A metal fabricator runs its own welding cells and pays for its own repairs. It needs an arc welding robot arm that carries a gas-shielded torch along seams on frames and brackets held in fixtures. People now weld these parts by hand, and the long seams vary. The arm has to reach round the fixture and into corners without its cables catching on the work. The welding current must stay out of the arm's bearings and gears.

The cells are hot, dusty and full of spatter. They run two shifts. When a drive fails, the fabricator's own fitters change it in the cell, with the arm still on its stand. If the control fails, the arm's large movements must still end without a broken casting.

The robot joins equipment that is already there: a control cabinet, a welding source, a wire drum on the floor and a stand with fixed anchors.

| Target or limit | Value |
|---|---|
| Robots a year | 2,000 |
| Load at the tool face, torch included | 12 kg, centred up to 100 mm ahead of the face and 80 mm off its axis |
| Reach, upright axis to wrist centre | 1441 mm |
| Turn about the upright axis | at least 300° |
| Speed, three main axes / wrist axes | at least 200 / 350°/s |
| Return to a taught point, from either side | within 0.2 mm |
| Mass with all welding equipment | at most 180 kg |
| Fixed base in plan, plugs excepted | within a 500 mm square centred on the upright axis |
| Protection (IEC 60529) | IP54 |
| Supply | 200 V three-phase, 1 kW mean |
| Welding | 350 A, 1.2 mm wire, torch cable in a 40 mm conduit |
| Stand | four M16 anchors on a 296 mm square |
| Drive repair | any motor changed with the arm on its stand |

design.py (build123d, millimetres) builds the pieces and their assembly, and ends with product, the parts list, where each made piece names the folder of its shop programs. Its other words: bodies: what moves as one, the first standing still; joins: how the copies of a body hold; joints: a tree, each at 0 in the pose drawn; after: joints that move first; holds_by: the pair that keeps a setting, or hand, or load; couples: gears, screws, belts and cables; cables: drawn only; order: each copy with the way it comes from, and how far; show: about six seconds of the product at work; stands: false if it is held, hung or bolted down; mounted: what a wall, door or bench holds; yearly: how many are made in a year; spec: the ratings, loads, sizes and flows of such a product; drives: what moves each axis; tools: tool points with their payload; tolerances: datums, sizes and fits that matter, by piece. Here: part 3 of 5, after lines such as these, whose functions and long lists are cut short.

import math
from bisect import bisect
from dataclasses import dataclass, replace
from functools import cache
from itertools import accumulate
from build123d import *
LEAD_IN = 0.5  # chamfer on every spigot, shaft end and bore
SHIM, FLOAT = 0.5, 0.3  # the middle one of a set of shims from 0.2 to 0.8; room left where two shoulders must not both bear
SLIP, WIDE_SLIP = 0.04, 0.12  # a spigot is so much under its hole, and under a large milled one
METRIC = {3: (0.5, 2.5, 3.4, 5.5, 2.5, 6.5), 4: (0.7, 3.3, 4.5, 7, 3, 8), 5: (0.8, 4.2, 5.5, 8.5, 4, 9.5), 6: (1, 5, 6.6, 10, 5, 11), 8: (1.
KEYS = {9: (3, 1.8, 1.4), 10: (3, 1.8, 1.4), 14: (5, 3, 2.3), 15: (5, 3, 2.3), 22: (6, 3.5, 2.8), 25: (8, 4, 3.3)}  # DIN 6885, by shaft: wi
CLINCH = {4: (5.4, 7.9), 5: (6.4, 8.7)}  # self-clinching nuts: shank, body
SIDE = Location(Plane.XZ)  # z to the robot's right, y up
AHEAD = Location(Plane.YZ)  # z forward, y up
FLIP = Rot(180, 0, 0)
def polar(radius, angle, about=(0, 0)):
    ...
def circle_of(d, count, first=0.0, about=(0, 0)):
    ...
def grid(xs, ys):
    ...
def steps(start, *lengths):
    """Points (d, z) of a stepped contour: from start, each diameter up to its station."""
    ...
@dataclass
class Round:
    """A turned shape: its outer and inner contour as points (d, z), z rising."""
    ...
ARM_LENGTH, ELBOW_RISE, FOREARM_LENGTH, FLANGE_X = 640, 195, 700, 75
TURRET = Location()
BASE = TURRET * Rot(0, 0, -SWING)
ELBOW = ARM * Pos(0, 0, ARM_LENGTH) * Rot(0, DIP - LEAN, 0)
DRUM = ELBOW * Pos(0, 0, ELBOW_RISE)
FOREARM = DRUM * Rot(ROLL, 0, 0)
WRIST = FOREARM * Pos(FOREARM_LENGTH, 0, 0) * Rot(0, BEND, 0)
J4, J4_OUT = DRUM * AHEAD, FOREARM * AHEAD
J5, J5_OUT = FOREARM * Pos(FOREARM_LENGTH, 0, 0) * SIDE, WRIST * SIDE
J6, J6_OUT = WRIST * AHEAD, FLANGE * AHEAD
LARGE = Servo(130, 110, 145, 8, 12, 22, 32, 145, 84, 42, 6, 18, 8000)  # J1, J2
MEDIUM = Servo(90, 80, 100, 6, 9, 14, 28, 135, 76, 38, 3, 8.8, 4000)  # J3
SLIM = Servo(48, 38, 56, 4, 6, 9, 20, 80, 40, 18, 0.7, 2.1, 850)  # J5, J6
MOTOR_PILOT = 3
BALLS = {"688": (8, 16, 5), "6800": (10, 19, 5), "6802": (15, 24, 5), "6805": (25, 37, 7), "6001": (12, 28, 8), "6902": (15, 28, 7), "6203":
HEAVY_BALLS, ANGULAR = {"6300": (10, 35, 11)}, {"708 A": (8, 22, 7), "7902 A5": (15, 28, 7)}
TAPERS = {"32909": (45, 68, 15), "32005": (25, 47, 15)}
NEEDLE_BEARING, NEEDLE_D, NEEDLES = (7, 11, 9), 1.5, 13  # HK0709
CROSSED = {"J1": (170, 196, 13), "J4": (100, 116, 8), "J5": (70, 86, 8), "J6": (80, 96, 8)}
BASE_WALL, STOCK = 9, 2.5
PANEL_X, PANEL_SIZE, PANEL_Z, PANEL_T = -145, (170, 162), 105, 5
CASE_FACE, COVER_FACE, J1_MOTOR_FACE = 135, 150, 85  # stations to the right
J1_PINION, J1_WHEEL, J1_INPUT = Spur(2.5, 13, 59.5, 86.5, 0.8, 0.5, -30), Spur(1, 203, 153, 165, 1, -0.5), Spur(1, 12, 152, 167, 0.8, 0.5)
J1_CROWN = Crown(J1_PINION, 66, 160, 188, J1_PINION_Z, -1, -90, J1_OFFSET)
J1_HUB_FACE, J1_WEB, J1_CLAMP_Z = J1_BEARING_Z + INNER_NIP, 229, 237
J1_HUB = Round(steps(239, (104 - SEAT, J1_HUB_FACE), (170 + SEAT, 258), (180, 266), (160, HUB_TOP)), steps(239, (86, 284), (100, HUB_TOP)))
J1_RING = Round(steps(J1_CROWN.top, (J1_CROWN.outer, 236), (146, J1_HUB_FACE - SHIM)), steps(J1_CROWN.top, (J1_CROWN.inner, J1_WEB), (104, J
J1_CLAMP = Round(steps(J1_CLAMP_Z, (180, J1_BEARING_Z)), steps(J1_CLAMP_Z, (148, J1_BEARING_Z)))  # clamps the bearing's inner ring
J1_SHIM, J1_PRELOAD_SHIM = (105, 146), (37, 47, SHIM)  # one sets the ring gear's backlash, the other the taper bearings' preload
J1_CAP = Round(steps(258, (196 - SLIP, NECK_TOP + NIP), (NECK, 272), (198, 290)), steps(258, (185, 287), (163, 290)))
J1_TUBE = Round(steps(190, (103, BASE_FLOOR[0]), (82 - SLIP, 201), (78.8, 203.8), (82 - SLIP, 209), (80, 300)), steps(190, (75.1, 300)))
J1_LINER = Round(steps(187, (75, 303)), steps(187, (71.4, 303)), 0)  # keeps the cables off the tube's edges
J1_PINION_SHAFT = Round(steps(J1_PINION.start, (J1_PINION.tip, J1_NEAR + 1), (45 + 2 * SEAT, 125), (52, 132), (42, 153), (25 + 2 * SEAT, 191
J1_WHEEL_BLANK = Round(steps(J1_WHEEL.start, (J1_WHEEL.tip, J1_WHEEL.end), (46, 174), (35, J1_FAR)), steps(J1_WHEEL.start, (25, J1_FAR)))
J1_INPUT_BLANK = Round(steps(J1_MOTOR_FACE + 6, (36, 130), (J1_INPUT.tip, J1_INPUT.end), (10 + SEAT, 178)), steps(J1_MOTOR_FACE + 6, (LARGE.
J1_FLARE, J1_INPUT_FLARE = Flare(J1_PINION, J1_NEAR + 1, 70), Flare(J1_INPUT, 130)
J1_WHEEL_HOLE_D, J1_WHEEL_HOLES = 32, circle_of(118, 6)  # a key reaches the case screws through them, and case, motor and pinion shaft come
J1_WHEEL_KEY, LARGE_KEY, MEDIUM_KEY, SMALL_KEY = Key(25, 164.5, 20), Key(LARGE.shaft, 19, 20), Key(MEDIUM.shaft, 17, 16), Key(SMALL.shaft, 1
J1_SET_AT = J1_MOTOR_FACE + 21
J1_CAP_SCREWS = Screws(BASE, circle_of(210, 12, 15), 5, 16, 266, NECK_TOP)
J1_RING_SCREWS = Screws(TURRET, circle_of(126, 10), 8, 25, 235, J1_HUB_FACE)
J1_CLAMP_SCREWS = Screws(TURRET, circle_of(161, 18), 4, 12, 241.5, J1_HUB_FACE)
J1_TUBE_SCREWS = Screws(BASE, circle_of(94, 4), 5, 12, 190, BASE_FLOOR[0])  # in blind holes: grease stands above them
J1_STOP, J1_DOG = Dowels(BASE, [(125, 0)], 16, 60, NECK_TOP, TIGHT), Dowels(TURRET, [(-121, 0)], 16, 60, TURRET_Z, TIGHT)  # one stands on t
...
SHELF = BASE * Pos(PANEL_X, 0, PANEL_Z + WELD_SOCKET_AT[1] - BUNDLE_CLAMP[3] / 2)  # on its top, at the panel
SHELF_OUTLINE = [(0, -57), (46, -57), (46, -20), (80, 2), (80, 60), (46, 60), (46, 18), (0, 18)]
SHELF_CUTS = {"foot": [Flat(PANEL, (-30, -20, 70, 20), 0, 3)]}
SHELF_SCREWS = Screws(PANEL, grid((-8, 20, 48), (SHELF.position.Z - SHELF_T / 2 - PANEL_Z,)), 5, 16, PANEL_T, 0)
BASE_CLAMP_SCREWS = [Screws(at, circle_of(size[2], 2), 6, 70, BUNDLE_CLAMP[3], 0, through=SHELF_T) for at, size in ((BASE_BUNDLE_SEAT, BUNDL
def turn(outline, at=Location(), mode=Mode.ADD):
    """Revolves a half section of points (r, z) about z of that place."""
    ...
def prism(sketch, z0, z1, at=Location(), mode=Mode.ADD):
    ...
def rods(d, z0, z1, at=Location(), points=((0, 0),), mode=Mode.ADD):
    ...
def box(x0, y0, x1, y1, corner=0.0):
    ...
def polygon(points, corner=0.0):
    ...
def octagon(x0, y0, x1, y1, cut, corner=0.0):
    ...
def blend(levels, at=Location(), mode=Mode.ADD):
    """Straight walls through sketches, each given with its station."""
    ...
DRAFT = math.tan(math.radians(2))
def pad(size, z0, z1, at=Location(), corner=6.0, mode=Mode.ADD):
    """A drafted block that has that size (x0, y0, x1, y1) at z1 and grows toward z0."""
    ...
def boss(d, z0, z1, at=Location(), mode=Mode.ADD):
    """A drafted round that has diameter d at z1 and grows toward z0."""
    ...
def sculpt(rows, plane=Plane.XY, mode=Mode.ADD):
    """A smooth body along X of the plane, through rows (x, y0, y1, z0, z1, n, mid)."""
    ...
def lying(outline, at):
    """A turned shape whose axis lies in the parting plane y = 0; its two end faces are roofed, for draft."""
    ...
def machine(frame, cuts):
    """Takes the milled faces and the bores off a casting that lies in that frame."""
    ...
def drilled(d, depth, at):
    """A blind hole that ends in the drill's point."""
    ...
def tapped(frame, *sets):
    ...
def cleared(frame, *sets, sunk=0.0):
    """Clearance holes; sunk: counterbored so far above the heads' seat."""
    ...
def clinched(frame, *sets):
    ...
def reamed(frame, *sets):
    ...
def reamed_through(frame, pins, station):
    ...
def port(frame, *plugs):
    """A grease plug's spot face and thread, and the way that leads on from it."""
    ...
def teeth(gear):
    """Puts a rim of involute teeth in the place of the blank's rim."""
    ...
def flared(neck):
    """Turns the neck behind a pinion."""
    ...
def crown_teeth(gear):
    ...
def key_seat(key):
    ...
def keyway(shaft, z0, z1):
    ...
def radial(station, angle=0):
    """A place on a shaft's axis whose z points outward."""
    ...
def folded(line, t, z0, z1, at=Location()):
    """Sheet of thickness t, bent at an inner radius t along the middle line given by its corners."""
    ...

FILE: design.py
@cache
def elbow_housing_skin():
    drum, axle, r = ELBOW.inverse() * J4, ELBOW.inverse() * J4_AXLE, DRUM_D / 2
    with BuildPart() as skin:
        sculpt(NECK_ROWS, Plane.XZ)
        turn([(0, -4), (J3_RING_D / 2, -4), (J3_RING_D / 2 + 2.6, 0), (J3_RING_D / 2, J3_RING_FACE + STOCK), (0, J3_RING_FACE + STOCK)], SIDE)
        lying([(0, DRUM_REAR - 5), (r - 7, DRUM_REAR - 5), (r, DRUM_REAR + 6), (r, DRUM_CONE - 4), (r - 2, DRUM_CONE + 3), (DRUM_NOSE / 2 - 2, DRUM_FRONT + 4.2), (0, DRUM_FRONT + 4.2)], drum)
        for centre, d, foot, size in (((0, 0), CONE_D, (J4_PINION_X, 146), (68, 118)), (J4_MOTOR_AT, 40, (J4_PINION_X + J4_MOTOR_AT[0], 76), (30, 30))):  # the J4 drive's boss flows out of the drum
            with BuildSketch(Plane(axle * Pos(*centre, CONE_FACE + STOCK))):
                Circle(d / 2)
            with BuildSketch(Plane(Pos(foot[0], 0, foot[1]) * Rot(-90, 0, 0))):
                Ellipse(*size)
            loft(ruled=True)
        pad((-29, -16, 29, 16), -40, 2, ELBOW.inverse() * ELBOW_PAD)
        pad((-30, -20, 30, 20), -68, 2, ELBOW.inverse() * JUNCTION)
        pad((-11, -16, 11, 16), -30, 0, ELBOW.inverse() * SPARE_THREAD.at)
        boss(34, 30, J3_RING_FACE + STOCK, SIDE * Pos(*J3_STOP.points[0]))
        pad((262, ELBOW_RISE - 8, 283, ELBOW_RISE + 8), -62, -88, SIDE, 3)  # for J4's zero mark
        x0, x1, half = DRUM_RIB
        blend([(y, box(x0 + less, 250, x1 - less, ELBOW_RISE + r - 1 - less, 5)) for y, less in ((-half, 2), (0, 0), (half, 2))], SIDE)
        pad((-100, -48, 48, 100), -70, J3_MOTOR_FACE - STOCK, SIDE, 10, Mode.SUBTRACT)  # the J3 motor lies over a lip
        turn([(0, 53), (53, 53), (54, 66), (64, 66), (65, 80), (0, 80)], SIDE, Mode.SUBTRACT)
        prism(polygon([(-30, 4.5), (-20.1, 4.5), (-18, 60), (-30, 60)]), -80, -40, mode=Mode.SUBTRACT)
    return skin.part


@cache
def elbow_housing_room():
    x, z, width, height = NECK_WINDOW
    with BuildPart() as room:
        turn([(0, 184), (76, 184), (88, 196), (88, 244), (76, 248), (0, 248)], ELBOW.inverse() * J4)
        prism(polygon(DRUM_RELIEF), DRUM_REAR, DRUM_FRONT, ELBOW.inverse() * J4, Mode.INTERSECT)
        turn([(0, 150), (DRUM_ROOM / 2, 150), (DRUM_ROOM / 2, 246), (62, 263), (53, 263), (53, 292), (0, 292)], ELBOW.inverse() * J4)
        sculpt(NECK_ROOM, Plane.XZ)
        prism(box(x - width / 2, z - height / 2, x + width / 2, z + height / 2, 12), -60, -10, SIDE)
        rods(72, -6, 27, SIDE)
    return room.part

def make_elbow_housing():
    with BuildPart() as housing:
        add(elbow_housing_skin())
        add(elbow_housing_room(), mode=Mode.SUBTRACT)
        machine(ELBOW, ELBOW_CUTS)
        cleared(ELBOW, J3_CARRIER_SCREWS)
        tapped(ELBOW, J3_MOTOR_SCREWS, J4_CAP_SCREWS, J4_LID_SCREWS, CONE_SCREWS, SADDLE_SCREWS, ELBOW_CLAMP_SCREWS, JUNCTION_SCREWS, SPARE_THREAD)
        port(ELBOW, J3_PLUGS)
        reamed(ELBOW, CONE_DOWELS, J3_STOP)
    return housing.part


@cache
def j4_pinion_housing_skin():
    low = CONE_FACE - STOCK
    with BuildPart() as skin:
        turn([(0, low), (CONE_D / 2 + 0.4, low), (CONE_D / 2, 120), (CONE_TOP_D / 2, CONE_TOP + STOCK), (0, CONE_TOP + STOCK)], Rot(0, 0, J4_MOTOR_WAY))
        for angle in CONE_RIBS:
            blend([(CONE_SCREWS.head + 2, box(26, -5, CONE_D / 2 - 1.5, 5, 2)), (CONE_TOP - 3, box(27, -2.5, 36, 2.5, 2))], Rot(0, 0, J4_MOTOR_WAY + angle))
        with BuildPart(mode=Mode.SUBTRACT):  # hollow but for the side that carries the motor
            turn([(0, low - 1), (48, low - 1), (47, 117), (24, 143), (0, 143)])
            pad((-60, -60, 16, 60), low - 1, 144, Rot(0, 0, J4_MOTOR_WAY), mode=Mode.INTERSECT)
            boss(23, 140, 152)
        pad((-31, -31, 31, 31), low, J4_MOTOR_FACE + STOCK, Pos(*J4_MOTOR_AT) * Rot(0, 0, J4_MOTOR_WAY), 5)
    return skin.part


def make_j4_pinion_housing():
    with BuildPart() as housing:
        add(j4_pinion_housing_skin())
        machine(J4_AXLE, CONE_CUTS)
        cleared(J4_AXLE, CONE_SCREWS, sunk=18)
        tapped(J4_AXLE, J4_MOTOR_SCREWS)
        port(J4_AXLE, J4_INLET)
        reamed(J4_AXLE, CONE_DOWELS)
    return housing.part


def forearm_half(x):
    return FOREARM_HALF[0] + (FOREARM_HALF[1] - FOREARM_HALF[0]) * (x - ROOT_X) / (FOREARM_END - ROOT_X)


def flank(x, side, inner, wall=0.0, corner=FOREARM_CORNER):
    """The section of the forearm's right side at x, from y = inner out to side, less a wall."""
    half = lambda y: forearm_half(x) - wall + y * DRAFT / 2
    with BuildSketch() as outline:
        add(polygon([(inner, -half(inner)), (inner, half(inner)), (side + wall, half(side + wall)), (side + wall, -half(side + wall))]))
        fillet(outline.vertices().group_by(Axis.X)[0], corner - wall)
    return outline.sketch


def dee(x, side, corner):
    """The forearm's section: round on the left, flat on the right."""
    with BuildSketch() as outline:
        Circle(forearm_half(x))
        split(bisect_by=Plane.YZ)
        add(flank(x, side, 0, corner=corner))
    return outline.sketch


@cache
def forearm_skin():
    with BuildPart() as skin:
        blend([(x, dee(x, *side)) for x, *side in ((ROOT_X - 5, FOREARM_SIDE, FOREARM_CORNER), (FOREARM_END + 5, END_SIDE, END_CORNER))], AHEAD)
        pad((ROOT_X + 4, -13, 352, 13), 45, 62, SIDE * FLIP, 11)
        # seen from above: the root's shoulder, the motor bay and the end wall, with draft
        plan = [(ROOT_X - 1.5, 70), (ROOT_X - 4, 0), (ROOT_X - 2, -56), (BAY_X[0] - 4, -84), (BAY_X[0] + 1, -84), (BAY_X[0] + 3, BAY_Y - STOCK), (BAY_X[1] - 4, BAY_Y - STOCK), (BAY_X[1] - 1, END_SIDE - 1), (FOREARM_END + 1, END_SIDE - 1), (FOREARM_END + 4.5, 0), (FOREARM_END + 2, 70)]
        prism(polygon(plan), -70, 70, mode=Mode.INTERSECT)
    return skin.part


@cache
def forearm_room():
    with BuildPart() as room:
        turn([(0, ROOT_X - 8), (36.5, ROOT_X - 8), (36.5, BAY_X[0] + 2), (42, BAY_X[0] + 2), (48, BAY_X[0] + 10), (48, BULKHEAD[0] - 8), (42, BULKHEAD[0]), (TROUGH_D / 2, BULKHEAD[0]), (TROUGH_D / 2, FOREARM_END + 8), (0, FOREARM_END + 8)], AHEAD)
        with BuildSketch(Plane.XY.offset(-66)):
            with BuildLine():
                Spline(*SCOOP_LINE)
                Polyline(SCOOP_LINE[-1], (SCOOP_LINE[-1][0], SCOOP_LINE[0][1]), SCOOP_LINE[0])
            make_face()
        extrude(amount=132, dir=(0, 0, 1))
        with BuildSketch(Plane.YZ.offset(BULKHEAD[1])):  # the trough opens out toward its lips
            with Locations((8, 0)):
                Ellipse(35, 46)
        extrude(amount=FOREARM_END + 8 - BULKHEAD[1])
    return room.part


def make_forearm():
    with BuildPart() as forearm:
        add(forearm_skin())
        add(forearm_room(), mode=Mode.SUBTRACT)
        machine(FOREARM, FOREARM_CUTS)
        cleared(FOREARM, WRIST_SCREWS)
        tapped(FOREARM, ROOT_SCREWS, FOREARM_THREAD, *BRACKET_SCREWS)
        reamed(FOREARM, WRIST_DOWELS)
        for pins in BRACKET_DOWELS:
            reamed_through(FOREARM, pins, TROUGH_WALL)
    return forearm.part


def side_cover_shell(wall):
    """The cover's outside, drawn in by wall; its front end is open."""
    rear, front = BAY_X[0] + 0.5, BAY_X[1] - 0.5
    with BuildPart(mode=Mode.PRIVATE) as shell:
        blend([(x, flank(x, FOREARM_SIDE, BAY_Y + 2 + wall, wall)) for x in (rear - 1, front + 9)], AHEAD)
        plan = [(rear + wall - 0.3, -20), (rear + wall + 1.5, -88 + wall / 2), (rear + 22 + wall / 2, FOREARM_SIDE - 1 + wall), (front - 1.5 + 2 * wall, FOREARM_SIDE - 1 + wall), (front + 0.3 + 2 * wall, -20)]
        prism(polygon(plan), -70, 70, mode=Mode.INTERSECT)
    return shell.part


@cache
def side_cover_skin():
    with BuildPart() as skin:
        add(side_cover_shell(0))
        add(side_cover_shell(SHELL), mode=Mode.SUBTRACT)
    return skin.part


def make_side_cover():
    with BuildPart() as cover:
        add(side_cover_skin())
        split(bisect_by=Plane.XZ.offset(-BAY_Y))
        machine(FOREARM, SIDE_COVER_CUTS)
        cleared(FOREARM, *SIDE_COVER_SCREWS)
    return cover.part


@cache
def wrist_housing_skin():
    r = WRIST_D / 2
    with BuildPart() as skin:
        sculpt(WRIST_ROWS, Plane.XZ)
        for x, floor in WRIST_GROOVES:
            pad((x - WRIST_GROOVE / 2, -r, x + WRIST_GROOVE / 2, r), floor - 12, floor, SIDE, 1, Mode.SUBTRACT)
        turn([(0, J5_FACE - STOCK), (r - 1, J5_FACE - STOCK), (r, WRIST_PARTING), (r - 1, J5_COVER_FACE + 4), (0, J5_COVER_FACE + 4)], FOREARM.inverse() * J5)
        blend([(90, polygon([(1.06 * x, 1.02 * z) for x, z in WRIST_CHEEK], 8)), (110, polygon(WRIST_CHEEK, 8))], FOREARM.inverse() * J5)
        turn([(0, 58), (39, 58), (38, WRIST_PARTING), (38.3, 76), (43, 76), (44.5, 111), (0, 111)], FOREARM.inverse() * J5, Mode.SUBTRACT)
        prism(polygon([(555, -120), (FOREARM_END - 1.5, -120), (FOREARM_END - 3.5, -WRIST_PARTING), (FOREARM_END - 1.5, -24), (555, -24)]), -60, 60, mode=Mode.SUBTRACT)
    return skin.part


@cache
def wrist_housing_room():
    with BuildPart() as room:
        rods(22, FOREARM_END - 8, 630, AHEAD, [(J5_Y, WRIST_OFFSET), (J6_Y, -WRIST_OFFSET)])
    return room.part


def make_wrist_housing():
    with BuildPart() as housing:
        add(wrist_housing_skin())
        add(wrist_housing_room(), mode=Mode.SUBTRACT)
        machine(FOREARM, WRIST_CUTS)
        tapped(FOREARM, WRIST_SCREWS, J5_CAP_SCREWS, WRIST_COVER_SCREWS)
        port(FOREARM, WRIST_INLET)
        reamed(FOREARM, WRIST_DOWELS)
    return housing.part


def j6_outline(less=0.0):
    """The J6 housing seen from the tool: a square with turned corners."""
    with BuildSketch() as outline:
        Rectangle(J6_SQUARE - 2 * less, J6_SQUARE - 2 * less)
        Circle(J6_CORNERS / 2 - less, mode=Mode.INTERSECT)
    return outline.sketch


@cache
def wrist_body_skin():
    r = TILT_D / 2
    with BuildPart() as skin:
        blend([(J6_REAR, j6_outline(12)), (J6_REAR + 15, j6_outline(0.7)), (J6_FACE + STOCK, j6_outline())], AHEAD)
        with BuildSketch(Plane.XZ.offset(TILT_Y[0])):  # the cheek that hangs on J5
            with BuildLine():
                Polyline((0, r), (J6_FACE + STOCK, r - 16), (J6_FACE + STOCK, 16 - r), (0, -r))
                ThreePointArc((0, -r), (-r, 0), (0, r))
            make_face()
        extrude(amount=TILT_Y[1] + 1.5 - TILT_Y[0], dir=(0, -1, 0))
        boss(79, TILT_Y[1], 73, SIDE)
    return skin.part


def make_wrist_body():
    with BuildPart() as body:
        add(wrist_body_skin())
        (d, shoulder), (_, end) = TILT_HUB.outside
        turn([(90, shoulder), (d / 2, shoulder), (d / 2, end - LEAD_IN), (d / 2 - LEAD_IN - 4, end + 4), (90, end + 4)], SIDE, Mode.SUBTRACT)
        machine(WRIST, TILT_CUTS)
        tapped(WRIST, J5_RING_SCREWS, J6_CAP_SCREWS)
        reamed(WRIST, J6_CAP_DOWELS)
        port(WRIST, WRIST_OUTLET)
    return body.part


# ================================================================ turned pieces and gears
def turned(shape):
    with BuildPart() as piece:
        turn(shape.outline())
    return piece.part


def make_j1_hub():
    with BuildPart() as hub:
        turn(J1_HUB.outline())
        tapped(TURRET, J1_RING_SCREWS, J1_CLAMP_SCREWS, TURRET_SCREWS, TURRET_SIDE_SCREWS)
        reamed(TURRET, TURRET_DOWELS)
    return hub.part


def make_j1_cap():
    with BuildPart() as cap:
        turn(J1_CAP.outline())
        cleared(BASE, J1_CAP_SCREWS, sunk=6)
    return cap.part


def make_j1_tube():
    with BuildPart() as tube:
        turn(J1_TUBE.outline())
        cleared(BASE, J1_TUBE_SCREWS)
    return tube.part


def make_j1_ring_gear():
    with BuildPart() as gear:
        turn(J1_RING.outline())
        cleared(TURRET, J1_RING_SCREWS, sunk=J1_RING_SCREWS.head - J1_WEB)
        crown_teeth(J1_CROWN)
    return gear.part


def make_j1_clamp_ring():
    with BuildPart() as ring:
        turn(J1_CLAMP.outline())
        cleared(TURRET, J1_CLAMP_SCREWS, sunk=J1_CLAMP_SCREWS.head - J1_CLAMP_Z)
    return ring.part


@cache
def make_j1_stop_pin():
    return turned(J1_STOP.shape)


def make_j2_stop_pin():
    return turned(J2_STOP.shape)


def make_arm_stop_pin():
    return turned(J3_STOP.shape)


def make_j1_liner():
    return turned(J1_LINER)


def shim(bore, outside, screws):
    with BuildPart() as ring:
        rods(outside, 0, SHIM)
        rods(bore, 0, SHIM, mode=Mode.SUBTRACT)
        rods(METRIC[screws.d][2], 0, SHIM, points=screws.points, mode=Mode.SUBTRACT)
    return ring.part


def make_j1_shim():
    return shim(*J1_SHIM, J1_RING_SCREWS)


def make_j5_shim():
    return shim(*J5_SHIM, J5_RING_SCREWS)


def pinion_shaft(shape, neck, key):
    with BuildPart() as shaft:
        turn(shape.outline())
        flared(neck)
        teeth(neck.pinion)
        key_seat(key)
    return shaft.part


def wheel(shape, gear):
    (bore, start), (_, end) = shape.inside
    with BuildPart() as piece:
        turn(shape.outline())
        keyway(bore, start, end)
        teeth(gear)
    return piece.part


def motor_pinion(shape, gear, set_at, keyed_to, neck=None):
    """A key drives it, and an M3 set screw keeps it in its place on the motor's shaft."""
    with BuildPart() as pinion:
        turn(shape.outline())
        keyway(*shape.inside[0], keyed_to)
        rods(3, 0, 10, radial(set_at, 90), mode=Mode.SUBTRACT)
        if neck:
            flared(neck)
        teeth(gear)
    return pinion.part


def make_j1_pinion_shaft():
    return pinion_shaft(J1_PINION_SHAFT, J1_FLARE, J1_WHEEL_KEY)


def make_j1_wheel():
    with BuildPart() as gear:
        add(wheel(J1_WHEEL_BLANK, J1_WHEEL))
        rods(J1_WHEEL_HOLE_D, J1_WHEEL.start, J1_WHEEL.end, points=J1_WHEEL_HOLES, mode=Mode.SUBTRACT)
    return gear.part


def make_j1_motor_pinion():
    with BuildPart() as pinion:
        turn(J1_INPUT_BLANK.outline())
        keyway(LARGE.shaft, J1_INPUT_BLANK.inside[0][1], J1_MOTOR_FACE + LARGE.shaft_length)
        rods(6, 0, 20, radial(J1_SET_AT, 90), mode=Mode.SUBTRACT)
        flared(J1_INPUT_FLARE)
        teeth(J1_INPUT)
    return pinion.part


def make_core_plug():
    return turned(CORE_PLUG)


def make_j4_hub():
    with BuildPart() as hub:
        turn(J4_HUB.outline())
        rods(LIGHTENING_D, ROOT_SCREWS.head, ROOT_SCREWS.face, points=LIGHTENING, mode=Mode.SUBTRACT)
        cleared(J4_OUT, ROOT_SCREWS)
    return hub.part


def make_j4_spacer():
    return turned(J4_SPACER)


def make_j4_ring_gear():
    with BuildPart() as gear:
        turn(J4_RING.outline())
        cleared(J4_OUT, ROOT_SCREWS)
        crown_teeth(J4_CROWN)
    return gear.part


def make_j4_seal_track():
    with BuildPart() as track:
        turn(J4_TRACK.outline())
        rods(LIGHTENING_D, ROOT_SCREWS.head, ROOT_SCREWS.face, points=LIGHTENING, mode=Mode.SUBTRACT)
        cleared(J4_OUT, ROOT_SCREWS)
    return track.part


def make_j4_cap():
    with BuildPart() as cap:
        turn(J4_CAP.outline())
        cleared(J4, J4_CAP_SCREWS, sunk=5)
    return cap.part


def make_j4_lid():
    with BuildPart() as lid:
        turn(J4_LID.outline())
        cleared(J4, J4_LID_SCREWS)
        tapped(J4, J4_OUTLET, SLEEVE_SCREWS)
        machine(J4, LID_CUTS)
    return lid.part


def make_j4_sleeve():
    with BuildPart() as sleeve:
        turn(J4_SLEEVE.outline())
        rods(SLEEVE_SCREWS.d + 0.1, 0, SLEEVE_D, J4.inverse() * DRUM, SLEEVE_SCREWS.points, Mode.SUBTRACT)
    return sleeve.part


def make_j4_pinion_shaft():
    return pinion_shaft(J4_PINION_SHAFT, J4_FLARE, J4_WHEEL_KEY)


def make_j4_wheel():
    with BuildPart() as gear:
        add(wheel(J4_WHEEL_BLANK, J4_WHEEL))
        rods(J4_WHEEL_HOLE_D, J4_WHEEL.start, J4_WHEEL.end, points=J4_WHEEL_HOLES, mode=Mode.SUBTRACT)
    return gear.part


def make_j4_motor_pinion():
    return motor_pinion(J4_INPUT_BLANK, J4_INPUT, J4_SET_AT, J4_INPUT_BLANK.inside[-1][1])


def bracket_blank():
    with BuildSketch() as blank:
        add(polygon([(y + FOOT_STOCK * (y == BAY_Y), z) for y, z in BRACKET_OUTLINE], 0.5))
        with Locations((MOTOR_Y, WRIST_OFFSET)):
            Circle(SLIM.pilot / 2 - 1, mode=Mode.SUBTRACT)
        with Locations((MOTOR_Y, -WRIST_OFFSET - SHAFT_WAY / 2)):
            SlotCenterToCenter(SHAFT_WAY, SHAFT_WAY, rotation=90, mode=Mode.SUBTRACT)
    return blank.sketch


@cache
def make_motor_bracket():
    with BuildPart() as bracket:
        prism(bracket_blank(), 0, BRACKET_T)
        machine(BRACKETS[0], BRACKET_CUTS)
        cleared(BRACKETS[0], BRACKET_SCREWS[0])
        tapped(BRACKETS[0], WRIST_MOTOR_SCREWS[0], SIDE_COVER_SCREWS[0])
        reamed(BRACKETS[0], BRACKET_DOWELS[0])
    return bracket.part


def make_j5_drive_shaft():
    return motor_pinion(J5_INPUT_BLANK, J5_INPUT, J5_SET_AT, J5_KEYED_TO, J5_INPUT_FLARE)


def make_j6_motor_pinion():
    return motor_pinion(J6_INPUT_BLANK, J6_INPUT, J6_SET_AT, J6_KEYED_TO, J6_INPUT_FLARE)


def make_j5_wheel():
    return wheel(J5_WHEEL_BLANK, J5_WHEEL)


def make_j6_wheel():
    return wheel(J6_WHEEL_BLANK, J6_WHEEL)

def make_j5_pinion_shaft():
    return pinion_shaft(J5_PINION_SHAFT, J5_FLARE, WRIST_KEY)


def make_j6_pinion_shaft():
    return pinion_shaft(J6_PINION_SHAFT, J6_FLARE, WRIST_KEY)


def make_j5_cap():
    with BuildPart() as cap:
        turn(J5_CAP.outline())
        cleared(J5, J5_CAP_SCREWS, sunk=3.2)
    return cap.part


def make_j5_seal_track():
    return turned(J5_TRACK)


def make_j5_ring_gear():
    with BuildPart() as gear:
        turn(J5_RING.outline())
        with BuildSketch(Plane.XY.offset(J5_WEB)):  # dished between boss and teeth
            Circle(J5_CROWN.inner / 2)
            Circle(J5_BOSS / 2 + 0.5, mode=Mode.SUBTRACT)
        extrude(amount=10, mode=Mode.SUBTRACT)
        cleared(J5_OUT, J5_RING_SCREWS, sunk=J5_WEB - J5_RING_SCREWS.head)
        crown_teeth(J5_CROWN)
    return gear.part


def make_cross_shaft():
    with BuildPart() as shaft:
        turn(CROSS_BLANK.outline())
        key_seat(CROSS_KEY)
        tapped(CROSS_SHAFT, CROSS_SCREWS)
        crown_teeth(CORNER_CROWN)
    return shaft.part


def make_cross_spacer():
    return turned(CROSS_SPACER)


def make_j6_ring_gear():
    (bore, start), (_, end) = J6_RING.inside[:2]
    with BuildPart() as gear:
        turn(J6_RING.outline())
        with BuildSketch(Plane.XY.offset(J6_WEB)):  # dished between hub and teeth
            Circle(J6_CROWN.inner / 2)
            Circle(J6_RING.outside[0][0] / 2 + 0.5, mode=Mode.SUBTRACT)
        extrude(amount=-10, mode=Mode.SUBTRACT)
        keyway(bore, start, end)
        crown_teeth(J6_CROWN)
    return gear.part


def make_wrist_cover():
    with BuildPart() as cover:
        turn(WRIST_COVER.outline())
        cleared(J5, WRIST_COVER_SCREWS, sunk=3.5)
    return cover.part


def make_side_pinion():
    with BuildPart() as shaft:
        turn(SIDE_PINION_SHAFT.outline())
        teeth(SIDE_PINION)
    return shaft.part


def make_side_plug():
    return turned(SIDE_PLUG)


def make_j6_gear():
    with BuildPart() as gear:
        turn(J6_GEAR_BLANK.outline())
        tapped(J6_OUT, J6_GEAR_SCREWS)
        teeth(J6_GEAR)
    return gear.part


def make_j6_collar():
    with BuildPart() as collar:
        turn(J6_COLLAR.outline())
        cleared(J6_OUT, J6_GEAR_SCREWS)
    return collar.part


def make_tool_flange():
    with BuildPart() as flange:
        turn(TOOL_FLANGE.outline())
        cleared(J6_OUT, J6_GEAR_SCREWS, sunk=FLANGE_X - J6_GEAR_SCREWS.head)
        tapped(J6_OUT, TOOL_SCREWS)
        reamed(J6_OUT, TOOL_DOWELS)
    return flange.part


def make_j6_cap():
    with BuildPart() as cap:
        prism(j6_outline(), J6_FACE, J6_FACE + J6_CAP_T)
        machine(J6, J6_CAP_CUTS)
        reamed_through(J6, J6_CAP_DOWELS, J6_FACE + J6_CAP_T)
        cleared(J6, J6_CAP_SCREWS, sunk=3.2)
    return cap.part


# ================================================================ torch
def make_torch_mount():
    with BuildPart() as mount:
        turn(TORCH_MOUNT.outline())
        cleared(J6_OUT, TOOL_SCREWS, sunk=9)
        cleared(J6_OUT, TORCH_SCREWS, sunk=6)
        reamed(J6_OUT, TOOL_DOWELS)
        machine(J6_OUT, MOUNT_CUTS)
        for place in MOUNT_HOLES:
            drilled(*MOUNT_HOLE, at_z(radial(*place), TORCH_MOUNT.outside[0][0] / 2))
    return mount.part


def make_breakaway_disc():
    with BuildPart() as disc:
        turn(TORCH_DISC.outline())
        cleared(J6_OUT, DISC_SCREWS, sunk=DISC_SCREWS.head - TORCH_SCREWS.face)
        tapped(J6_OUT, TORCH_SCREWS)
    return disc.part


def make_torch_housing():
    with BuildPart() as housing:
        turn(TORCH_HOUSING.outline())
        machine(J6_OUT, TORCH_CUTS)
        tapped(J6_OUT, DISC_SCREWS, SENSOR_PLATE_SCREWS, SENSOR_SOCKET)
        rods(6, 10, 24, radial(TORCH_PIN_AT, 270), mode=Mode.SUBTRACT)
    return housing.part


def make_torch_sleeve():
    with BuildPart() as sleeve:
        turn(TORCH_SLEEVE.outline())
        rods(6, 10, 24, radial(TORCH_PIN_AT, 270), mode=Mode.SUBTRACT)
    return sleeve.part


def make_power_block():
    with BuildPart() as block:
        turn(POWER_BLOCK.outline())
        rods(*NECK_GROOVE, mode=Mode.SUBTRACT)
        prism(box(-20, -20, 0, 20), CLAMP_FROM, CLAMP_FROM + CLAMP_SLIT, mode=Mode.SUBTRACT)
        prism(box(-20, -CLAMP_SLIT / 2, 0, CLAMP_SLIT / 2), CLAMP_FROM, POWER_BLOCK.outside[-1][1], mode=Mode.SUBTRACT)
        cleared(J6_OUT, NECK_SCREWS, sunk=11)
        drilled(6, 6, at_z(radial(TORCH_PIN_AT, 270), 16))
        tapped(J6_OUT, POWER_THREAD, NECK_SCREWS)
    return block.part


def make_torch_pin():
    return turned(TORCH_PIN)


def make_nose_cone():
    (d, _, depth), (_, start), (low, high) = NOSE_THREAD, NOSE_CONE.inside[0], NOSE_FLUTE
    with BuildPart() as cone:
        turn(NOSE_CONE.outline())
        rods(d, start, start + depth, mode=Mode.SUBTRACT)
        with BuildPart(mode=Mode.PRIVATE) as flute:
            with BuildSketch(Plane((low + high) / 2, x_dir=high - low, z_dir=(0, 1, 0))):
                SlotCenterToCenter((high - low).length, NOSE_FLUTE_D)
                split(bisect_by=Plane.XZ, keep=Keep.BOTTOM)
            revolve(axis=Axis(low, high - low))
        with PolarLocations(0, NOSE_FLUTES, 180 / NOSE_FLUTES):
            add(flute.part, mode=Mode.SUBTRACT)
    return cone.part


def swan(outside, bore, start, end):
    """A tube along the neck, from station start of J6 to station end of the nozzle."""
    with BuildPart() as tube:
        with BuildLine(Plane.YZ) as path:
            Line((0, start), (0, NECK_START + NECK_STRAIGHT))
            bend = CenterArc((NECK_RADIUS, NECK_START + NECK_STRAIGHT), NECK_RADIUS, 180, -NECK_ANGLE)
            Line(bend @ 1, bend @ 1 + (bend % 1) * (NECK_TAIL + end))
        with BuildSketch(Plane.XY.offset(start)):
            Circle(outside / 2)
            Circle(bore / 2, mode=Mode.SUBTRACT)
        sweep(path=path.line)
    return tube.part


def make_neck_jacket():
    # A glass and silicone sleeve
    return swan(JACKET_D, NECK_D, *JACKET_ENDS)


def make_torch_neck():
    with BuildPart() as neck:
        add(swan(NECK_D, NECK_BORE, NECK_START, 0))
        for end in (Pos(0, 0, NECK_START), J6_OUT.inverse() * NOZZLE_AT * FLIP):  # lead-ins for the O-ring and the insulator
            turn([(NECK_D / 2 - LEAD_IN, 0), (NECK_D / 2 + LEAD_IN, 0), (NECK_D / 2 + LEAD_IN, 2 * LEAD_IN)], end, Mode.SUBTRACT)
        rods(12, -NECK_THREAD, 0, J6_OUT.inverse() * NOZZLE_AT, mode=Mode.SUBTRACT)
        machine(J6_OUT, NECK_CUTS)
    return neck.part


def make_nozzle_insulator():
    return turned(INSULATOR)


def make_nozzle_seat():
    return turned(NOZZLE_SEAT)


def make_gas_diffuser():
    with BuildPart() as diffuser:
        turn(DIFFUSER.outline())
        drilled(*GAS_WAY, Pos(0, 0, DIFFUSER.outside[0][1]) * FLIP)
        rods(GAS_HOLES[1], -10, 10, radial(GAS_HOLES[0]), mode=Mode.SUBTRACT)
        rods(TIP_SCREW.d, TIP_SCREW.face - TIP_SCREW.thread, TIP_SCREW.face, mode=Mode.SUBTRACT)
        for side in (-1, 1):
            prism(box(-8, side * DIFFUSER_FLATS[0] / 2, 8, side * 9), DIFFUSER_FLATS[1], TIP_SCREW.face, mode=Mode.SUBTRACT)
    return diffuser.part


def make_nozzle():
    (d, _, depth), (_, start) = NOZZLE_THREAD, NOZZLE.inside[0]
    with BuildPart() as nozzle:
        turn(NOZZLE.outline())
        rods(d, start, start + depth, mode=Mode.SUBTRACT)
    return nozzle.part


def make_sensor_bracket():
    with BuildPart() as bracket:
        prism(polygon(SENSOR_OUTLINE, 4), -SENSOR_T, 0)
        cleared(SENSOR_PLATE, SENSOR_PLATE_SCREWS, SENSOR_SCREWS)
    return bracket.part


# ================================================================ sheet metal and mouldings
SADDLE_LINE = [(-FEEDER_Y - 1.5, SADDLE_TOP), (-FEEDER_Y - 1.5, SADDLE_Z + 1.5), (FEEDER_Y + 1.5, SADDLE_Z + 1.5), (FEEDER_Y + 1.5, SADDLE_TOP)]
MID = SHEET / 2
TRAY_ACROSS = [(MID - FEEDER_Y, TRAY_SIDES[0]), (MID - FEEDER_Y, FEEDER_Z[0] + MID), (FEEDER_Y - MID, FEEDER_Z[0] + MID), (FEEDER_Y - MID, TRAY_SIDES[1])]
TRAY_TOP, TRAY_INSET = FEEDER_Z[1] - SHEET, 2 * SHEET + 0.5  # hood and lid lie on the end walls
TRAY_EDGE = FEEDER_Y - TRAY_INSET
TRAY_NOTCH = [(TRAY_EDGE - FEEDER_BEVEL + 3, TRAY_TOP), (TRAY_EDGE, TRAY_TOP), (TRAY_EDGE, TRAY_TOP - FEEDER_BEVEL + 3)]  # under the lid's bevel
TRAY_ALONG = [(FEEDER_X[0] + MID, TRAY_TOP), (FEEDER_X[0] + MID, FEEDER_Z[0] + MID), (FEEDER_X[1] - MID, FEEDER_Z[0] + MID), (FEEDER_X[1] - MID, TRAY_TOP)]
HOOD_LINE = [(-FEEDER_Y - MID, HOOD_BOTTOM), (-FEEDER_Y - MID, FEEDER_Z[1] - MID), (FEEDER_SEAM - 0.5, FEEDER_Z[1] - MID)]
LID_LINE = [(FEEDER_SEAM + 0.5, FEEDER_Z[1] - MID), (FEEDER_Y - MID - FEEDER_BEVEL, FEEDER_Z[1] - MID), (FEEDER_Y - MID, FEEDER_Z[1] - MID - FEEDER_BEVEL), (FEEDER_Y - MID, TRAY_SIDES[1] + 0.5)]
GUIDE_BRACKET_LINE = [(FEEDER_X[0] - GUIDE_BRACKET[0], -GUIDE_HALF - MID), (FEEDER_X[0] - MID, -GUIDE_HALF - MID), (FEEDER_X[0] - MID, GUIDE_BRACKET[1])]
STAND_LINE = [(STAND_FOOT, 1.5), (STAND_FACE - 1.5, 1.5), (STAND_FACE - 1.5, STAND_LENGTH)]
POST_LINE = [(POST_X[0], LUG_Z[1] + 1.5), (POST_X[1], LUG_Z[1] + 1.5), (POST_X[1], POST_TOP - 1.5), (POST_X[2], POST_TOP - 1.5)]


def make_feeder_saddle():
    with BuildPart() as saddle:
        folded(SADDLE_LINE, 3, *SADDLE_X, AHEAD)
        cleared(DRUM, SADDLE_SCREWS, *TRAY_SCREWS)
    return saddle.part


def make_feeder_tray():
    with BuildPart() as tray:
        folded(TRAY_ALONG, SHEET, -TRAY_EDGE, TRAY_EDGE, SIDE)
        prism(polygon(TRAY_NOTCH), *FEEDER_X, AHEAD, Mode.SUBTRACT)
        folded(TRAY_ACROSS, SHEET, FEEDER_X[0] + TRAY_INSET, FEEDER_X[1] - TRAY_INSET, AHEAD)
        rods(CONDUIT_D + 6, 0, FEEDER_X[1], AHEAD, mode=Mode.SUBTRACT)
        rods(GUIDE_BORE + 2, FEEDER_X[0], 0, AHEAD, mode=Mode.SUBTRACT)
        rods(FEEDER_PORT_D, FEEDER_X[0], 0, AHEAD, FEEDER_PORTS, Mode.SUBTRACT)
        cleared(DRUM, DRIVE_SCREWS, VALVE_SCREWS)
        clinched(DRUM, *TRAY_SCREWS, HOOD_SCREWS, LATCH_SCREWS, GUIDE_BRACKET_SCREWS)
    return tray.part


def make_feeder_hood():
    with BuildPart() as hood:
        folded(HOOD_LINE, SHEET, *FEEDER_X, AHEAD)
        cleared(DRUM, HOOD_SCREWS)
        clinched(DRUM, *HINGE_SCREWS)
    return hood.part


def make_feeder_lid():
    with BuildPart() as lid:
        folded(LID_LINE, SHEET, *FEEDER_X, AHEAD)
        clinched(DRUM, LATCH_SCREWS, *HINGE_SCREWS)
    return lid.part


@cache
def make_guide_bracket():
    with BuildPart() as bracket:
        folded(GUIDE_BRACKET_LINE, SHEET, -GUIDE_BRACKET[2], GUIDE_BRACKET[2])
        cleared(DRUM, GUIDE_END_SCREWS, GUIDE_BRACKET_SCREWS)
    return bracket.part


@cache
def make_stand_off():
    with BuildPart() as stand:
        folded(STAND_LINE, 3, -STAND_Y[1], -STAND_Y[0], SIDE)
        cleared(CLAMP_PADS[0], STAND_SCREWS[0], HARNESS_SCREWS[1], BUNDLE_SCREWS[1])
    return stand.part


def make_cable_post():
    with BuildPart() as post:
        folded(POST_LINE, 3, -POST_Y[1], -POST_Y[0], SIDE)
        cleared(TURRET, *POST_SCREWS, HARNESS_SCREWS[0], BUNDLE_SCREWS[0])
        rods(INLET_THREAD[0] + 0.5, -3, 0, WIRE_INLET, mode=Mode.SUBTRACT)
    return post.part


def panel_blank():
    on_panel = lambda at: tuple((PANEL.inverse() * at).position)[:2]
    with BuildSketch() as blank:
        RectangleRounded(*PANEL_SIZE, 6)
        with Locations(on_panel(CONNECTOR)):
            RectangleRounded(*CONNECTOR_CUT, 2, mode=Mode.SUBTRACT)
        with Locations(on_panel(BATTERY_BOX)):
            RectangleRounded(BATTERY_CUT, BATTERY_CUT, 12, mode=Mode.SUBTRACT)
        with Locations(on_panel(WELD_SOCKET)):
            Circle(WELD_SOCKET_D / 2, mode=Mode.SUBTRACT)
        with Locations(*PANEL_SCREWS.points, *SHELF_SCREWS.points):
            Circle(METRIC[PANEL_SCREWS.d][2] / 2, mode=Mode.SUBTRACT)
    return blank.sketch


def make_connector_panel():
    with BuildPart() as panel:
        prism(panel_blank(), 0, PANEL_T)
        tapped(PANEL, CONNECTOR_SCREWS, BATTERY_SCREWS, WELD_SOCKET_SCREWS, EARTH_SCREWS)
    return panel.part


def shelf_blank():
    return polygon([(x - FOOT_STOCK * (x == 0), y) for x, y in SHELF_OUTLINE], 1)


def make_cable_shelf():
    with BuildPart() as shelf:
        prism(shelf_blank(), -SHELF_T, 0)
        machine(SHELF, SHELF_CUTS)
        tapped(SHELF, SHELF_SCREWS, *BASE_CLAMP_SCREWS)
    return shelf.part


def make_battery_board():
    with BuildPart() as board:
        Box(*BOARD_SIZE, BOARD_T, align=(Align.CENTER, Align.CENTER, Align.MIN))
        rods(BOARD_HOLE, 0, BOARD_T, points=BOARD_SCREWS.points, mode=Mode.SUBTRACT)
    return board.part


def guide_band(less):
    """The guide's outline, drawn in by less."""
    with BuildSketch() as band:
        Circle(GUIDE_RADIUS + GUIDE_DEPTH / 2 - less)
        Circle(GUIDE_RADIUS - GUIDE_DEPTH / 2 + less, mode=Mode.SUBTRACT)
        apex = polar(less / math.sin(math.radians(GUIDE_ANGLE / 2)), 90 + GUIDE_ANGLE / 2)
        add(polygon([apex, polar(400, 90, apex), polar(400, 90 + GUIDE_ANGLE, apex)]), mode=Mode.INTERSECT)
    return band.sketch


def guide_channel(d, start=0.0, end=GUIDE_ANGLE):
    with BuildPart() as channel:
        with BuildSketch(Plane(Rot(0, 0, 90 + start) * SIDE)):
            with Locations(Pos(GUIDE_RADIUS, 0) * Rot(0, 0, -90)):
                Circle(d / 2)
        revolve(axis=Axis.Z, revolution_arc=end - start)
    return channel.part


@cache
def make_guide_half():
    lean = GUIDE_HALF * DRAFT / 2
    with BuildPart() as half:
        blend([(0, guide_band(0)), (GUIDE_HALF, guide_band(lean))])
        blend([(GUIDE_WALL, guide_band(GUIDE_WALL)), (GUIDE_HALF, guide_band(GUIDE_WALL - lean))], mode=Mode.SUBTRACT)
        add(guide_channel(GUIDE_BORE + 2 * GUIDE_WALL, 0.5, GUIDE_ANGLE - 0.5))
        split(bisect_by=Plane.XY)
        for a, b in ((1, 2), (2, 5)):  # ribs from boss to boss
            start, run = Vector(GUIDE_BOSSES[a]), Vector(GUIDE_BOSSES[b]) - Vector(GUIDE_BOSSES[a])
            blend([(z, box(0, -w, run.length, w)) for z, w in ((1, 1.1), (GUIDE_HALF - 2, 0.9))], Pos(start) * Rot(0, 0, math.degrees(math.atan2(run.Y, run.X))))
        near, far, wide = GUIDE_COLLAR
        for at in (Pos(-near - far, GUIDE_RADIUS), Rot(0, 0, GUIDE_ANGLE) * Pos(0, GUIDE_RADIUS)):  # the coupling's collar lies in one of these
            pad((near - 2.5, -wide - 2.5, far + 2.5, wide + 2.5), 1, wide + 2.5, at, 1)
            pad((near - 0.05, -wide - 0.05, far + 0.05, wide + 0.05), 0, wide + 0.05, at, 0.1, Mode.SUBTRACT)
        add(guide_channel(GUIDE_BORE, -1, GUIDE_ANGLE + 1), mode=Mode.SUBTRACT)
        for point in GUIDE_BOSSES:
            boss(9, 1, GUIDE_HALF, Pos(*point))
            turn([(0, 0), (2.25, 0), (2.45, GUIDE_HALF), (0, GUIDE_HALF)], Pos(*point), Mode.SUBTRACT)
    return half.part


# ================================================================ bought pieces
@cache
def make_screw(kind, d, length):
    head, key = METRIC[d][3:5]
    with BuildPart() as screw:
        if kind == "eye":  # DIN 580
            turn([(0, -length), (d / 2, -length), (d / 2, 0), (1.25 * d, 0), (1.25 * d, 0.3 * d), (0.7 * d, 0.8 * d), (0, 0.8 * d)])
            with Locations(Pos(0, 0, 2.3 * d) * SIDE):
                Torus(1.75 * d, 0.5 * d)
        else:
            top = {"ISO4762": [(head / 2, 0), (head / 2, 0.9 * d), (head / 2 - 0.1 * d, d)], "ISO7380": [(0.95 * d, 0), (0.95 * d, 0.1 * d), (0.75 * d, 0.35 * d), (0.42 * d, 0.55 * d)], "plug": [(0.75 * d, 0), (0.75 * d, 3.5), (0.7 * d, 4)]}[kind]
            turn([(0, -length), (0.4 * d, -length), (d / 2, 0.1 * d - length), (d / 2, 0), *top, (0, top[-1][1])])
            with BuildSketch(Plane.XY.offset(top[-1][1])):
                RegularPolygon((key if kind == "ISO4762" else 0.6 * d) / 2, 6, major_radius=False)
            extrude(amount=-0.55 * top[-1][1], mode=Mode.SUBTRACT)
    return screw.part


@cache
def make_nut(d):
    """ISO 10511 with its nylon collar."""
    flats, height, collar = {4: (7, 3.2, 1.8), 6: (10, 5.2, 1.8)}[d]
    with BuildPart() as nut:
        with BuildSketch():
            RegularPolygon(flats / 2, 6, major_radius=False)
            Circle(d / 2, mode=Mode.SUBTRACT)
        extrude(amount=height)
        turn([(d / 2, height), (0.47 * flats, height), (0.4 * flats, height + collar), (d / 2, height + collar)])
    return nut.part


@cache
def make_clinch_nut(d):
    return turned(Round(steps(-0.9, (CLINCH[d][0], 0), (CLINCH[d][1], 2)), steps(-0.9, (d, 2)), 0))


@cache
def make_pin(d, z0, z1):
    """A dowel or a set screw."""
    return turned(Round(steps(z0, (d, z1)), edge=0.1 * d))


@cache
def make_ring(d, outside, width):
    """A washer or a bush."""
    return turned(Round(steps(0, (outside, width)), steps(0, (d, width)), 0))


@cache
def make_o_ring(bore, cord):
    with BuildPart() as ring:
        Torus((bore + cord) / 2, cord / 2)
    return ring.part

@cache
def make_key(shaft, length):
    width = KEYS[shaft][0]
    with BuildPart() as key:
        with BuildSketch():
            SlotOverall(length, width)
        extrude(amount=min(width, 7))
    return key.part


@cache
def make_seal(d, outside, width):
    """A lip seal, its closed side on z = 0."""
    r, wall = d / 2, (outside - d) / 8
    with BuildPart() as seal:
        turn([(r + wall, 0), (outside / 2 - 0.3, 0), (outside / 2, 0.3), (outside / 2, width - 0.3), (outside / 2 - 0.3, width), (outside / 2 - wall, width), (outside / 2 - wall, 0.3 * width), (r + 1.8 * wall, 0.3 * width), (r + 1.3 * wall, 0.9 * width), (r, 0.85 * width), (r, 0.65 * width)])
    return seal.part


@cache
def make_bearing(name, ring):
    """One ring of a bearing. The rollers are a ridge on the inner ring; a taper roller bearing has its outer ring's back on z = 0."""
    d, outside, width = {**BALLS, **HEAVY_BALLS, **ANGULAR, **TAPERS, **CROSSED}[name]
    middle, depth, edge = (d + outside) / 4, (outside - d) / 2, 0.3
    if name in CROSSED:
        track = [(middle - 0.1, 0), (middle - 0.1, 0.25 * width), (middle + 0.25 * width, width / 2), (middle - 0.1, 0.75 * width), (middle - 0.1, width)]
    elif name in TAPERS:
        track = [(middle, 0), (middle + 0.3 * depth, width)]
    else:
        track = [(d / 2 + 0.32 * depth, z) for z in (0, width)]
    with BuildPart() as piece:
        if ring == "inner":
            turn([(d / 2 + edge, width), (d / 2, width - edge), (d / 2, edge), (d / 2 + edge, 0), *track])
        else:
            turn([(outside / 2 - edge, width), (outside / 2, width - edge), (outside / 2, edge), (outside / 2 - edge, 0), *((r + 0.2, z) for r, z in track)])
        if name in TAPERS:
            split(bisect_by=Plane.XY.offset(1 if ring == "inner" else 0.77 * width), keep=Keep.TOP if ring == "inner" else Keep.BOTTOM)
    return piece.part


def make_needle_bearing():
    """The drawn cup with its needles."""
    d, outside, width = NEEDLE_BEARING
    with BuildPart() as bearing:
        turn(Round(steps(0, (outside, width)), steps(0, (d + 0.6, 0.5), (d + NEEDLE_D, width - 0.5), (d + 0.6, width)), 0.3).outline())
        rods(NEEDLE_D - 0.02, 1, width - 1, points=circle_of(d + NEEDLE_D, NEEDLES))
    return bearing.part


def eight_sided(size):
    return octagon(-size / 2, -size / 2, size / 2, size / 2, 0.32 * size)


def socket_of(motor):
    """Where a motor's cable plugs in."""
    return -0.6 * motor.square, 0, 0.16 * motor.square - motor.body


@cache
def make_stator(motor):
    half, (x, _, z) = motor.square / 2, socket_of(motor)
    with BuildPart() as stator:
        prism(octagon(-half, -half, half, half, 0.06 * motor.square), -motor.flange, 0)
        prism(eight_sided(motor.square), -motor.body, -motor.flange)
        rods(motor.pilot - SLIP, 0, MOTOR_PILOT)
        prism(box(x, -0.26 * half, 1 - half, 0.26 * half), z - 0.26 * half, z + 0.26 * half)  # keyed socket
        turn([(d / 2, z) for d, z in [(0, -motor.body), *steps(-motor.body, (0.8 * motor.square, -0.7 * motor.body), (0.5 * motor.square, -0.16 * motor.body), (motor.shaft + 0.06, MOTOR_PILOT)), (0, MOTOR_PILOT)]], mode=Mode.SUBTRACT)
        rods(METRIC[motor.screw][2], -motor.flange, 0, points=circle_of(motor.circle, 4, 45), mode=Mode.SUBTRACT)
    return stator.part


@cache
def make_rotor(motor):
    with BuildPart() as rotor:
        turn(Round(steps(-motor.body - 8, (motor.shaft, -0.69 * motor.body), (0.5 * motor.square - 1, -0.16 * motor.body - 0.1), (motor.shaft, motor.shaft_length))).outline())
        key_seat({LARGE: LARGE_KEY, MEDIUM: MEDIUM_KEY}.get(motor, SMALL_KEY))
        if motor in (LARGE, MEDIUM):  # tapped for a draw screw
            rods(motor.screw - 1 - (motor is LARGE), motor.shaft_length - 16, motor.shaft_length, mode=Mode.SUBTRACT)
    return rotor.part


@cache
def make_brake(motor):
    return turned(Round(steps(-motor.body, (0.8 * motor.square, -0.7 * motor.body)), steps(-motor.body, (motor.shaft + 0.4, -0.7 * motor.body))))


@cache
def make_encoder(motor):
    plate, ears, end = (-motor.body - share * motor.cap_length for share in (0.28, 0.58, 1))
    corners = circle_of(motor.cap, 4, 45)
    with BuildPart() as encoder:
        blend([(-motor.body, eight_sided(motor.square)), (plate, eight_sided(motor.square - 3))])
        blend([(plate, eight_sided(motor.cap + 2)), (end + 2, eight_sided(motor.cap)), (end, eight_sided(motor.cap - 4))])
        rods(0.07 * motor.square, plate, plate + 2, points=circle_of(0.9 * motor.square, 4, 66), mode=Mode.SUBTRACT)
        rods(0.14 * motor.cap, plate, ears, points=corners)
        rods(0.17 * motor.cap, ears, end, points=corners, mode=Mode.SUBTRACT)
        rods(0.09 * motor.cap, ears, ears - 0.04 * motor.cap, points=corners)  # the cap's screws
        with BuildSketch(Plane.XY.offset(ears)):
            with Locations(*corners):
                RegularPolygon(0.022 * motor.cap, 6)
        extrude(amount=-0.04 * motor.cap, mode=Mode.SUBTRACT)
        rods(motor.shaft + 1, -motor.body - 10, -motor.body, mode=Mode.SUBTRACT)
    return encoder.part


def make_reducer_case(unit):
    front, back, bore = unit.carrier_face + 7, unit.end - 2, unit.carrier + 0.1
    outside = steps(front, (unit.body - SLIP, unit.flange_face), (unit.flange, ARM_FACE), (unit.body - SLIP, 90), (unit.body - 3.2, 92.8), (unit.body - SLIP, unit.end + 1.5))
    with BuildPart() as case:
        turn(Round(outside, steps(front, (bore, 66), (bore - 10, 88), (bore, back), (21.2, unit.end + 1.5))).outline())
        turn(Round(steps(unit.end - 10, (26, back)), steps(unit.end - 10, (21.2, back)), 0).outline())  # pilots the input gear
        rods(METRIC[unit.case_screw][2], unit.flange_face, ARM_FACE, points=circle_of(unit.case_circle, 16), mode=Mode.SUBTRACT)
    return case.part


def make_reducer_carrier(unit, screws, motor):
    outside = steps(unit.carrier_face, (unit.carrier - SLIP, 65.9), (unit.carrier - 11, 88.1), (unit.carrier - SLIP, unit.end - 2.5))
    with BuildPart() as carrier:
        turn(Round(outside, steps(unit.carrier_face, (motor.shaft + 19, 64), (22, 88), (27, unit.end - 2.5))).outline())
        rods(screws.d, screws.face, screws.face + 19, points=screws.points, mode=Mode.SUBTRACT)
    return carrier.part


def make_reducer_input(motor, draw):
    start = draw.face - motor.shaft_length + MOTOR_PILOT + 1
    with BuildPart() as gear:
        turn(Round(steps(start, (motor.shaft + 16, draw.face + 6), (19, draw.head - 10), (21, draw.head)), steps(start, (motor.shaft, draw.face), (METRIC[draw.d][2], draw.head))).outline())
        keyway(motor.shaft, start, draw.face)
    return gear.part


@cache
def make_clamp_half(size):
    bore, length, span, height, lanes = size
    with BuildPart() as half:
        prism(box(-length / 2, -CLAMP_WIDTH / 2, length / 2, CLAMP_WIDTH / 2, 3), 0, height / 2)
        rods(bore, -CLAMP_WIDTH, CLAMP_WIDTH, SIDE, grid(lanes, (height / 2,)), Mode.SUBTRACT)
        rods(METRIC[6][2], 0, height, points=circle_of(span, 2), mode=Mode.SUBTRACT)
    return half.part


def make_robot_connector():
    with BuildPart() as connector:
        prism(box(-21.5, -70, 21.5, 70, 4), 0, 4)
        prism(box(-20, -60, 20, 60, 5), 4, 29)
        prism(box(-17, -55.5, 17, 55.5, 2), -16, 0)
        prism(box(-17, -56, 17, 56, 3), 14, 29, mode=Mode.SUBTRACT)
        for k, (d, pins) in enumerate(MODULES):
            rods(d, 14, 24, Pos(0, (k + 0.5 - len(MODULES) / 2) * MODULE_PITCH), pins)
        cleared(CONNECTOR, CONNECTOR_SCREWS)
    return connector.part


def make_battery_box():
    half = BATTERY_CUT / 2 - 0.5
    with BuildPart() as holder:
        prism(box(-41, -33, 41, 33, 8), 0, 3)
        prism(box(-half, -half, half, half, 12), -BATTERY_DEPTH, 0)
        rods(7, -BATTERY_DEPTH - 4, -BATTERY_DEPTH, points=BOARD_SCREWS.points)
        rods(3, -BATTERY_DEPTH - 4, 3 - BATTERY_DEPTH, points=BOARD_SCREWS.points, mode=Mode.SUBTRACT)
        rods(CELL[0] + 0.5, 3 - CELL[1], 3, points=CELLS, mode=Mode.SUBTRACT)
        cleared(BATTERY_BOX, BATTERY_SCREWS)
    return holder.part


def make_earth_terminal():
    with BuildPart() as terminal:
        prism(box(-5, -12, 5, 5, 4), 0, 1)
        rods(5, 9, 19, SIDE, [(0, 2.6)])
        rods(5.3, 0, 1, mode=Mode.SUBTRACT)
    return terminal.part


def make_battery_lid():
    with BuildPart() as lid:
        prism(box(-41, -33, 41, 33, 8), 3, 8)
        cleared(BATTERY_BOX, BATTERY_SCREWS)
    return lid.part


def make_welding_socket():
    with BuildPart() as socket:
        with BuildSketch():
            SlotOverall(70, 48)
        extrude(amount=4)
        rods(WELD_SOCKET_D - 0.5, -6, 24)
        rods(13, 6, 24, points=circle_of(20, 3), mode=Mode.SUBTRACT)
        cleared(WELD_SOCKET, WELD_SOCKET_SCREWS)
    return socket.part


@cache
def make_hinge_leaf(side):
    """The hood's leaf (-1) carries the pin, on which the lid's leaf (1) rubs."""
    with BuildPart() as leaf:
        prism(box(-20, 5 * side, 20, 20 * side, 2), 0, 4)
        prism(box(0.1 * side, 0, 20 * side, 8 * side), 0, 4)
        rods(9, 0.1 * side, 20 * side, HINGE_PIN)
        rods(4 + SLIP * (side > 0), -1, 20, HINGE_PIN, mode=Mode.SUBTRACT if side > 0 else Mode.ADD)
        cleared(HINGES[0], HINGE_SCREWS[0])
    return leaf.part


def make_latch_base():
    with BuildPart() as base:
        prism(box(-8, -42, 8, -10, 1), 0, 2)
        prism(box(-7.9, -41, 7.9, -35), 2, 9)
        rods(4, -13, 13, LATCH_PIN)
        cleared(LATCH, LATCH_SCREWS)
    return base.part


def make_latch_lever():
    with BuildPart() as lever:
        for x in (-12, 8.1):
            prism(box(-41.5, 2.5, 1.5, 9.5, 3), x, x + 3.9, AHEAD)
        rods(5, -9, 9, LATCH_PIN, [(36.5, 0)])
        rods(4 + SLIP, -13, 13, LATCH_PIN, mode=Mode.SUBTRACT)
    return lever.part


def make_latch_keeper():
    with BuildPart() as keeper:
        prism(box(-12, -8, 12, 15, 2), 0, 2)
        prism(box(-6, -8, 6, -4), 2, 7.5)
        cleared(LATCH, LATCH_SCREWS)
    return keeper.part


def make_wire_drive():
    """The frame of the four-roll drive, with its inlet, its torch socket and the roll spindles."""
    floor = FEEDER_Z[0] + SHEET
    with BuildPart() as drive:
        prism(box(-40, -50, 80, 20, 4), floor, floor + 12)
        prism(box(-40, floor, 80, 33, 5), 8, 24, SIDE)
        for x0, x1 in ((-40, -24), (14, 36), (74, 80)):  # wire guides
            prism(box(x0, -9, x1, 9), -9, 8, SIDE)
        rods(CONDUIT_D, 80, 104, AHEAD)
        rods(10, -8, 8, SIDE, FEED_ROLLS)
        rods(2, -40, 104, AHEAD, mode=Mode.SUBTRACT)
        rods(DRIVE_SCREWS.d, floor, floor + 12, points=DRIVE_SCREWS.points, mode=Mode.SUBTRACT)
        cleared(DRUM, FEED_MOTOR_SCREWS)
    return drive.part


def make_feed_motor():
    with BuildPart() as motor:
        turn(Round(steps(24, (78, 52), (44, 62)), edge=2).outline())
        rods(FEED_MOTOR_SCREWS.d, 24, 36, points=FEED_MOTOR_SCREWS.points, mode=Mode.SUBTRACT)
    return motor.part


def make_junction_box():
    with BuildPart() as junction:
        prism(box(-30, -20, 30, 20, 5), 0, 4)
        pad((-18, -18, 18, 18), 4, 32)
        rods(JUNCTION_SPIGOT[0], -JUNCTION_SPIGOT[1], 0)
        prism(box(-17, -10, 17, 10, 9), 17, 24, SIDE * Pos(0, HARNESS_CLAMP[3] / 2))  # one boot round both cables of the harness
        cleared(JUNCTION, JUNCTION_SCREWS)
    return junction.part


def make_gas_valve():
    floor = FEEDER_Z[0] + SHEET
    with BuildPart() as valve:
        prism(box(-80, 24, -50, 48, 2), floor, floor + 22)
        rods(22, floor + 22, floor + 54, points=[(-65, 36)])
        rods(VALVE_SCREWS.d, floor, floor + 9, points=VALVE_SCREWS.points, mode=Mode.SUBTRACT)
    return valve.part


@cache
def make_grommet(d, hole, wall):
    return turned(Round(steps(-d / 2, (hole + 5, 0), (hole, wall), (hole + 2, wall + 2.5)), steps(-d / 2, (d, wall + 2.5))))


@cache
def make_lead_grommet():
    (x0, y0, x1, y1), start = LEAD_NOTCH, J4_LID.inside[0][1]
    with BuildPart() as grommet:
        for lip, z0, z1 in ((1.5, start - 1.5, start), (0, start, DRUM_REAR), (1.5, DRUM_REAR, DRUM_REAR + 1.5)):
            prism(box(x0, y0 - lip, x1 + lip, y1 + lip, 4.5 + lip), z0, z1)
        rods(SLEEVE_D, start - 2, DRUM_REAR + 2, mode=Mode.SUBTRACT)
        rods(LEAD_D, start - 2, DRUM_REAR + 2, points=[polar(LEAD_RADIUS, lane * LEAD_SPREAD) for lane in (-1, 1)], mode=Mode.SUBTRACT)
    return grommet.part


def make_wire_coupling():
    with BuildPart() as coupling:
        turn(Round(steps(0, (22, 8), (36, 16), (28, 22), (38, 42)) + [(20, 52)], steps(0, (LINER_D, 20), (WIRE_TUBE_D + 0.5, 52)), 1.5).outline())
        add(guide_channel(GUIDE_BORE - 0.1, GUIDE_ANGLE - 6).moved(GUIDE_END.inverse() * GUIDE))
        near, far, wide = GUIDE_COLLAR
        prism(box(-wide, -wide, wide, wide), -far, -near)
        rods(LINER_D + 2.5, -22, 0, mode=Mode.SUBTRACT)
    return coupling.part


def make_wire_inlet():
    d, _, length = INLET_THREAD
    with BuildPart() as inlet:
        add(make_inlet_nut())
        turn(Round(steps(-length, (d, 1), (19, 24)), steps(-length, (WIRE_TUBE_D + 0.5, -4), (LINER_D, 6), (WIRE_TUBE_D + 0.5, 24))).outline())
    return inlet.part
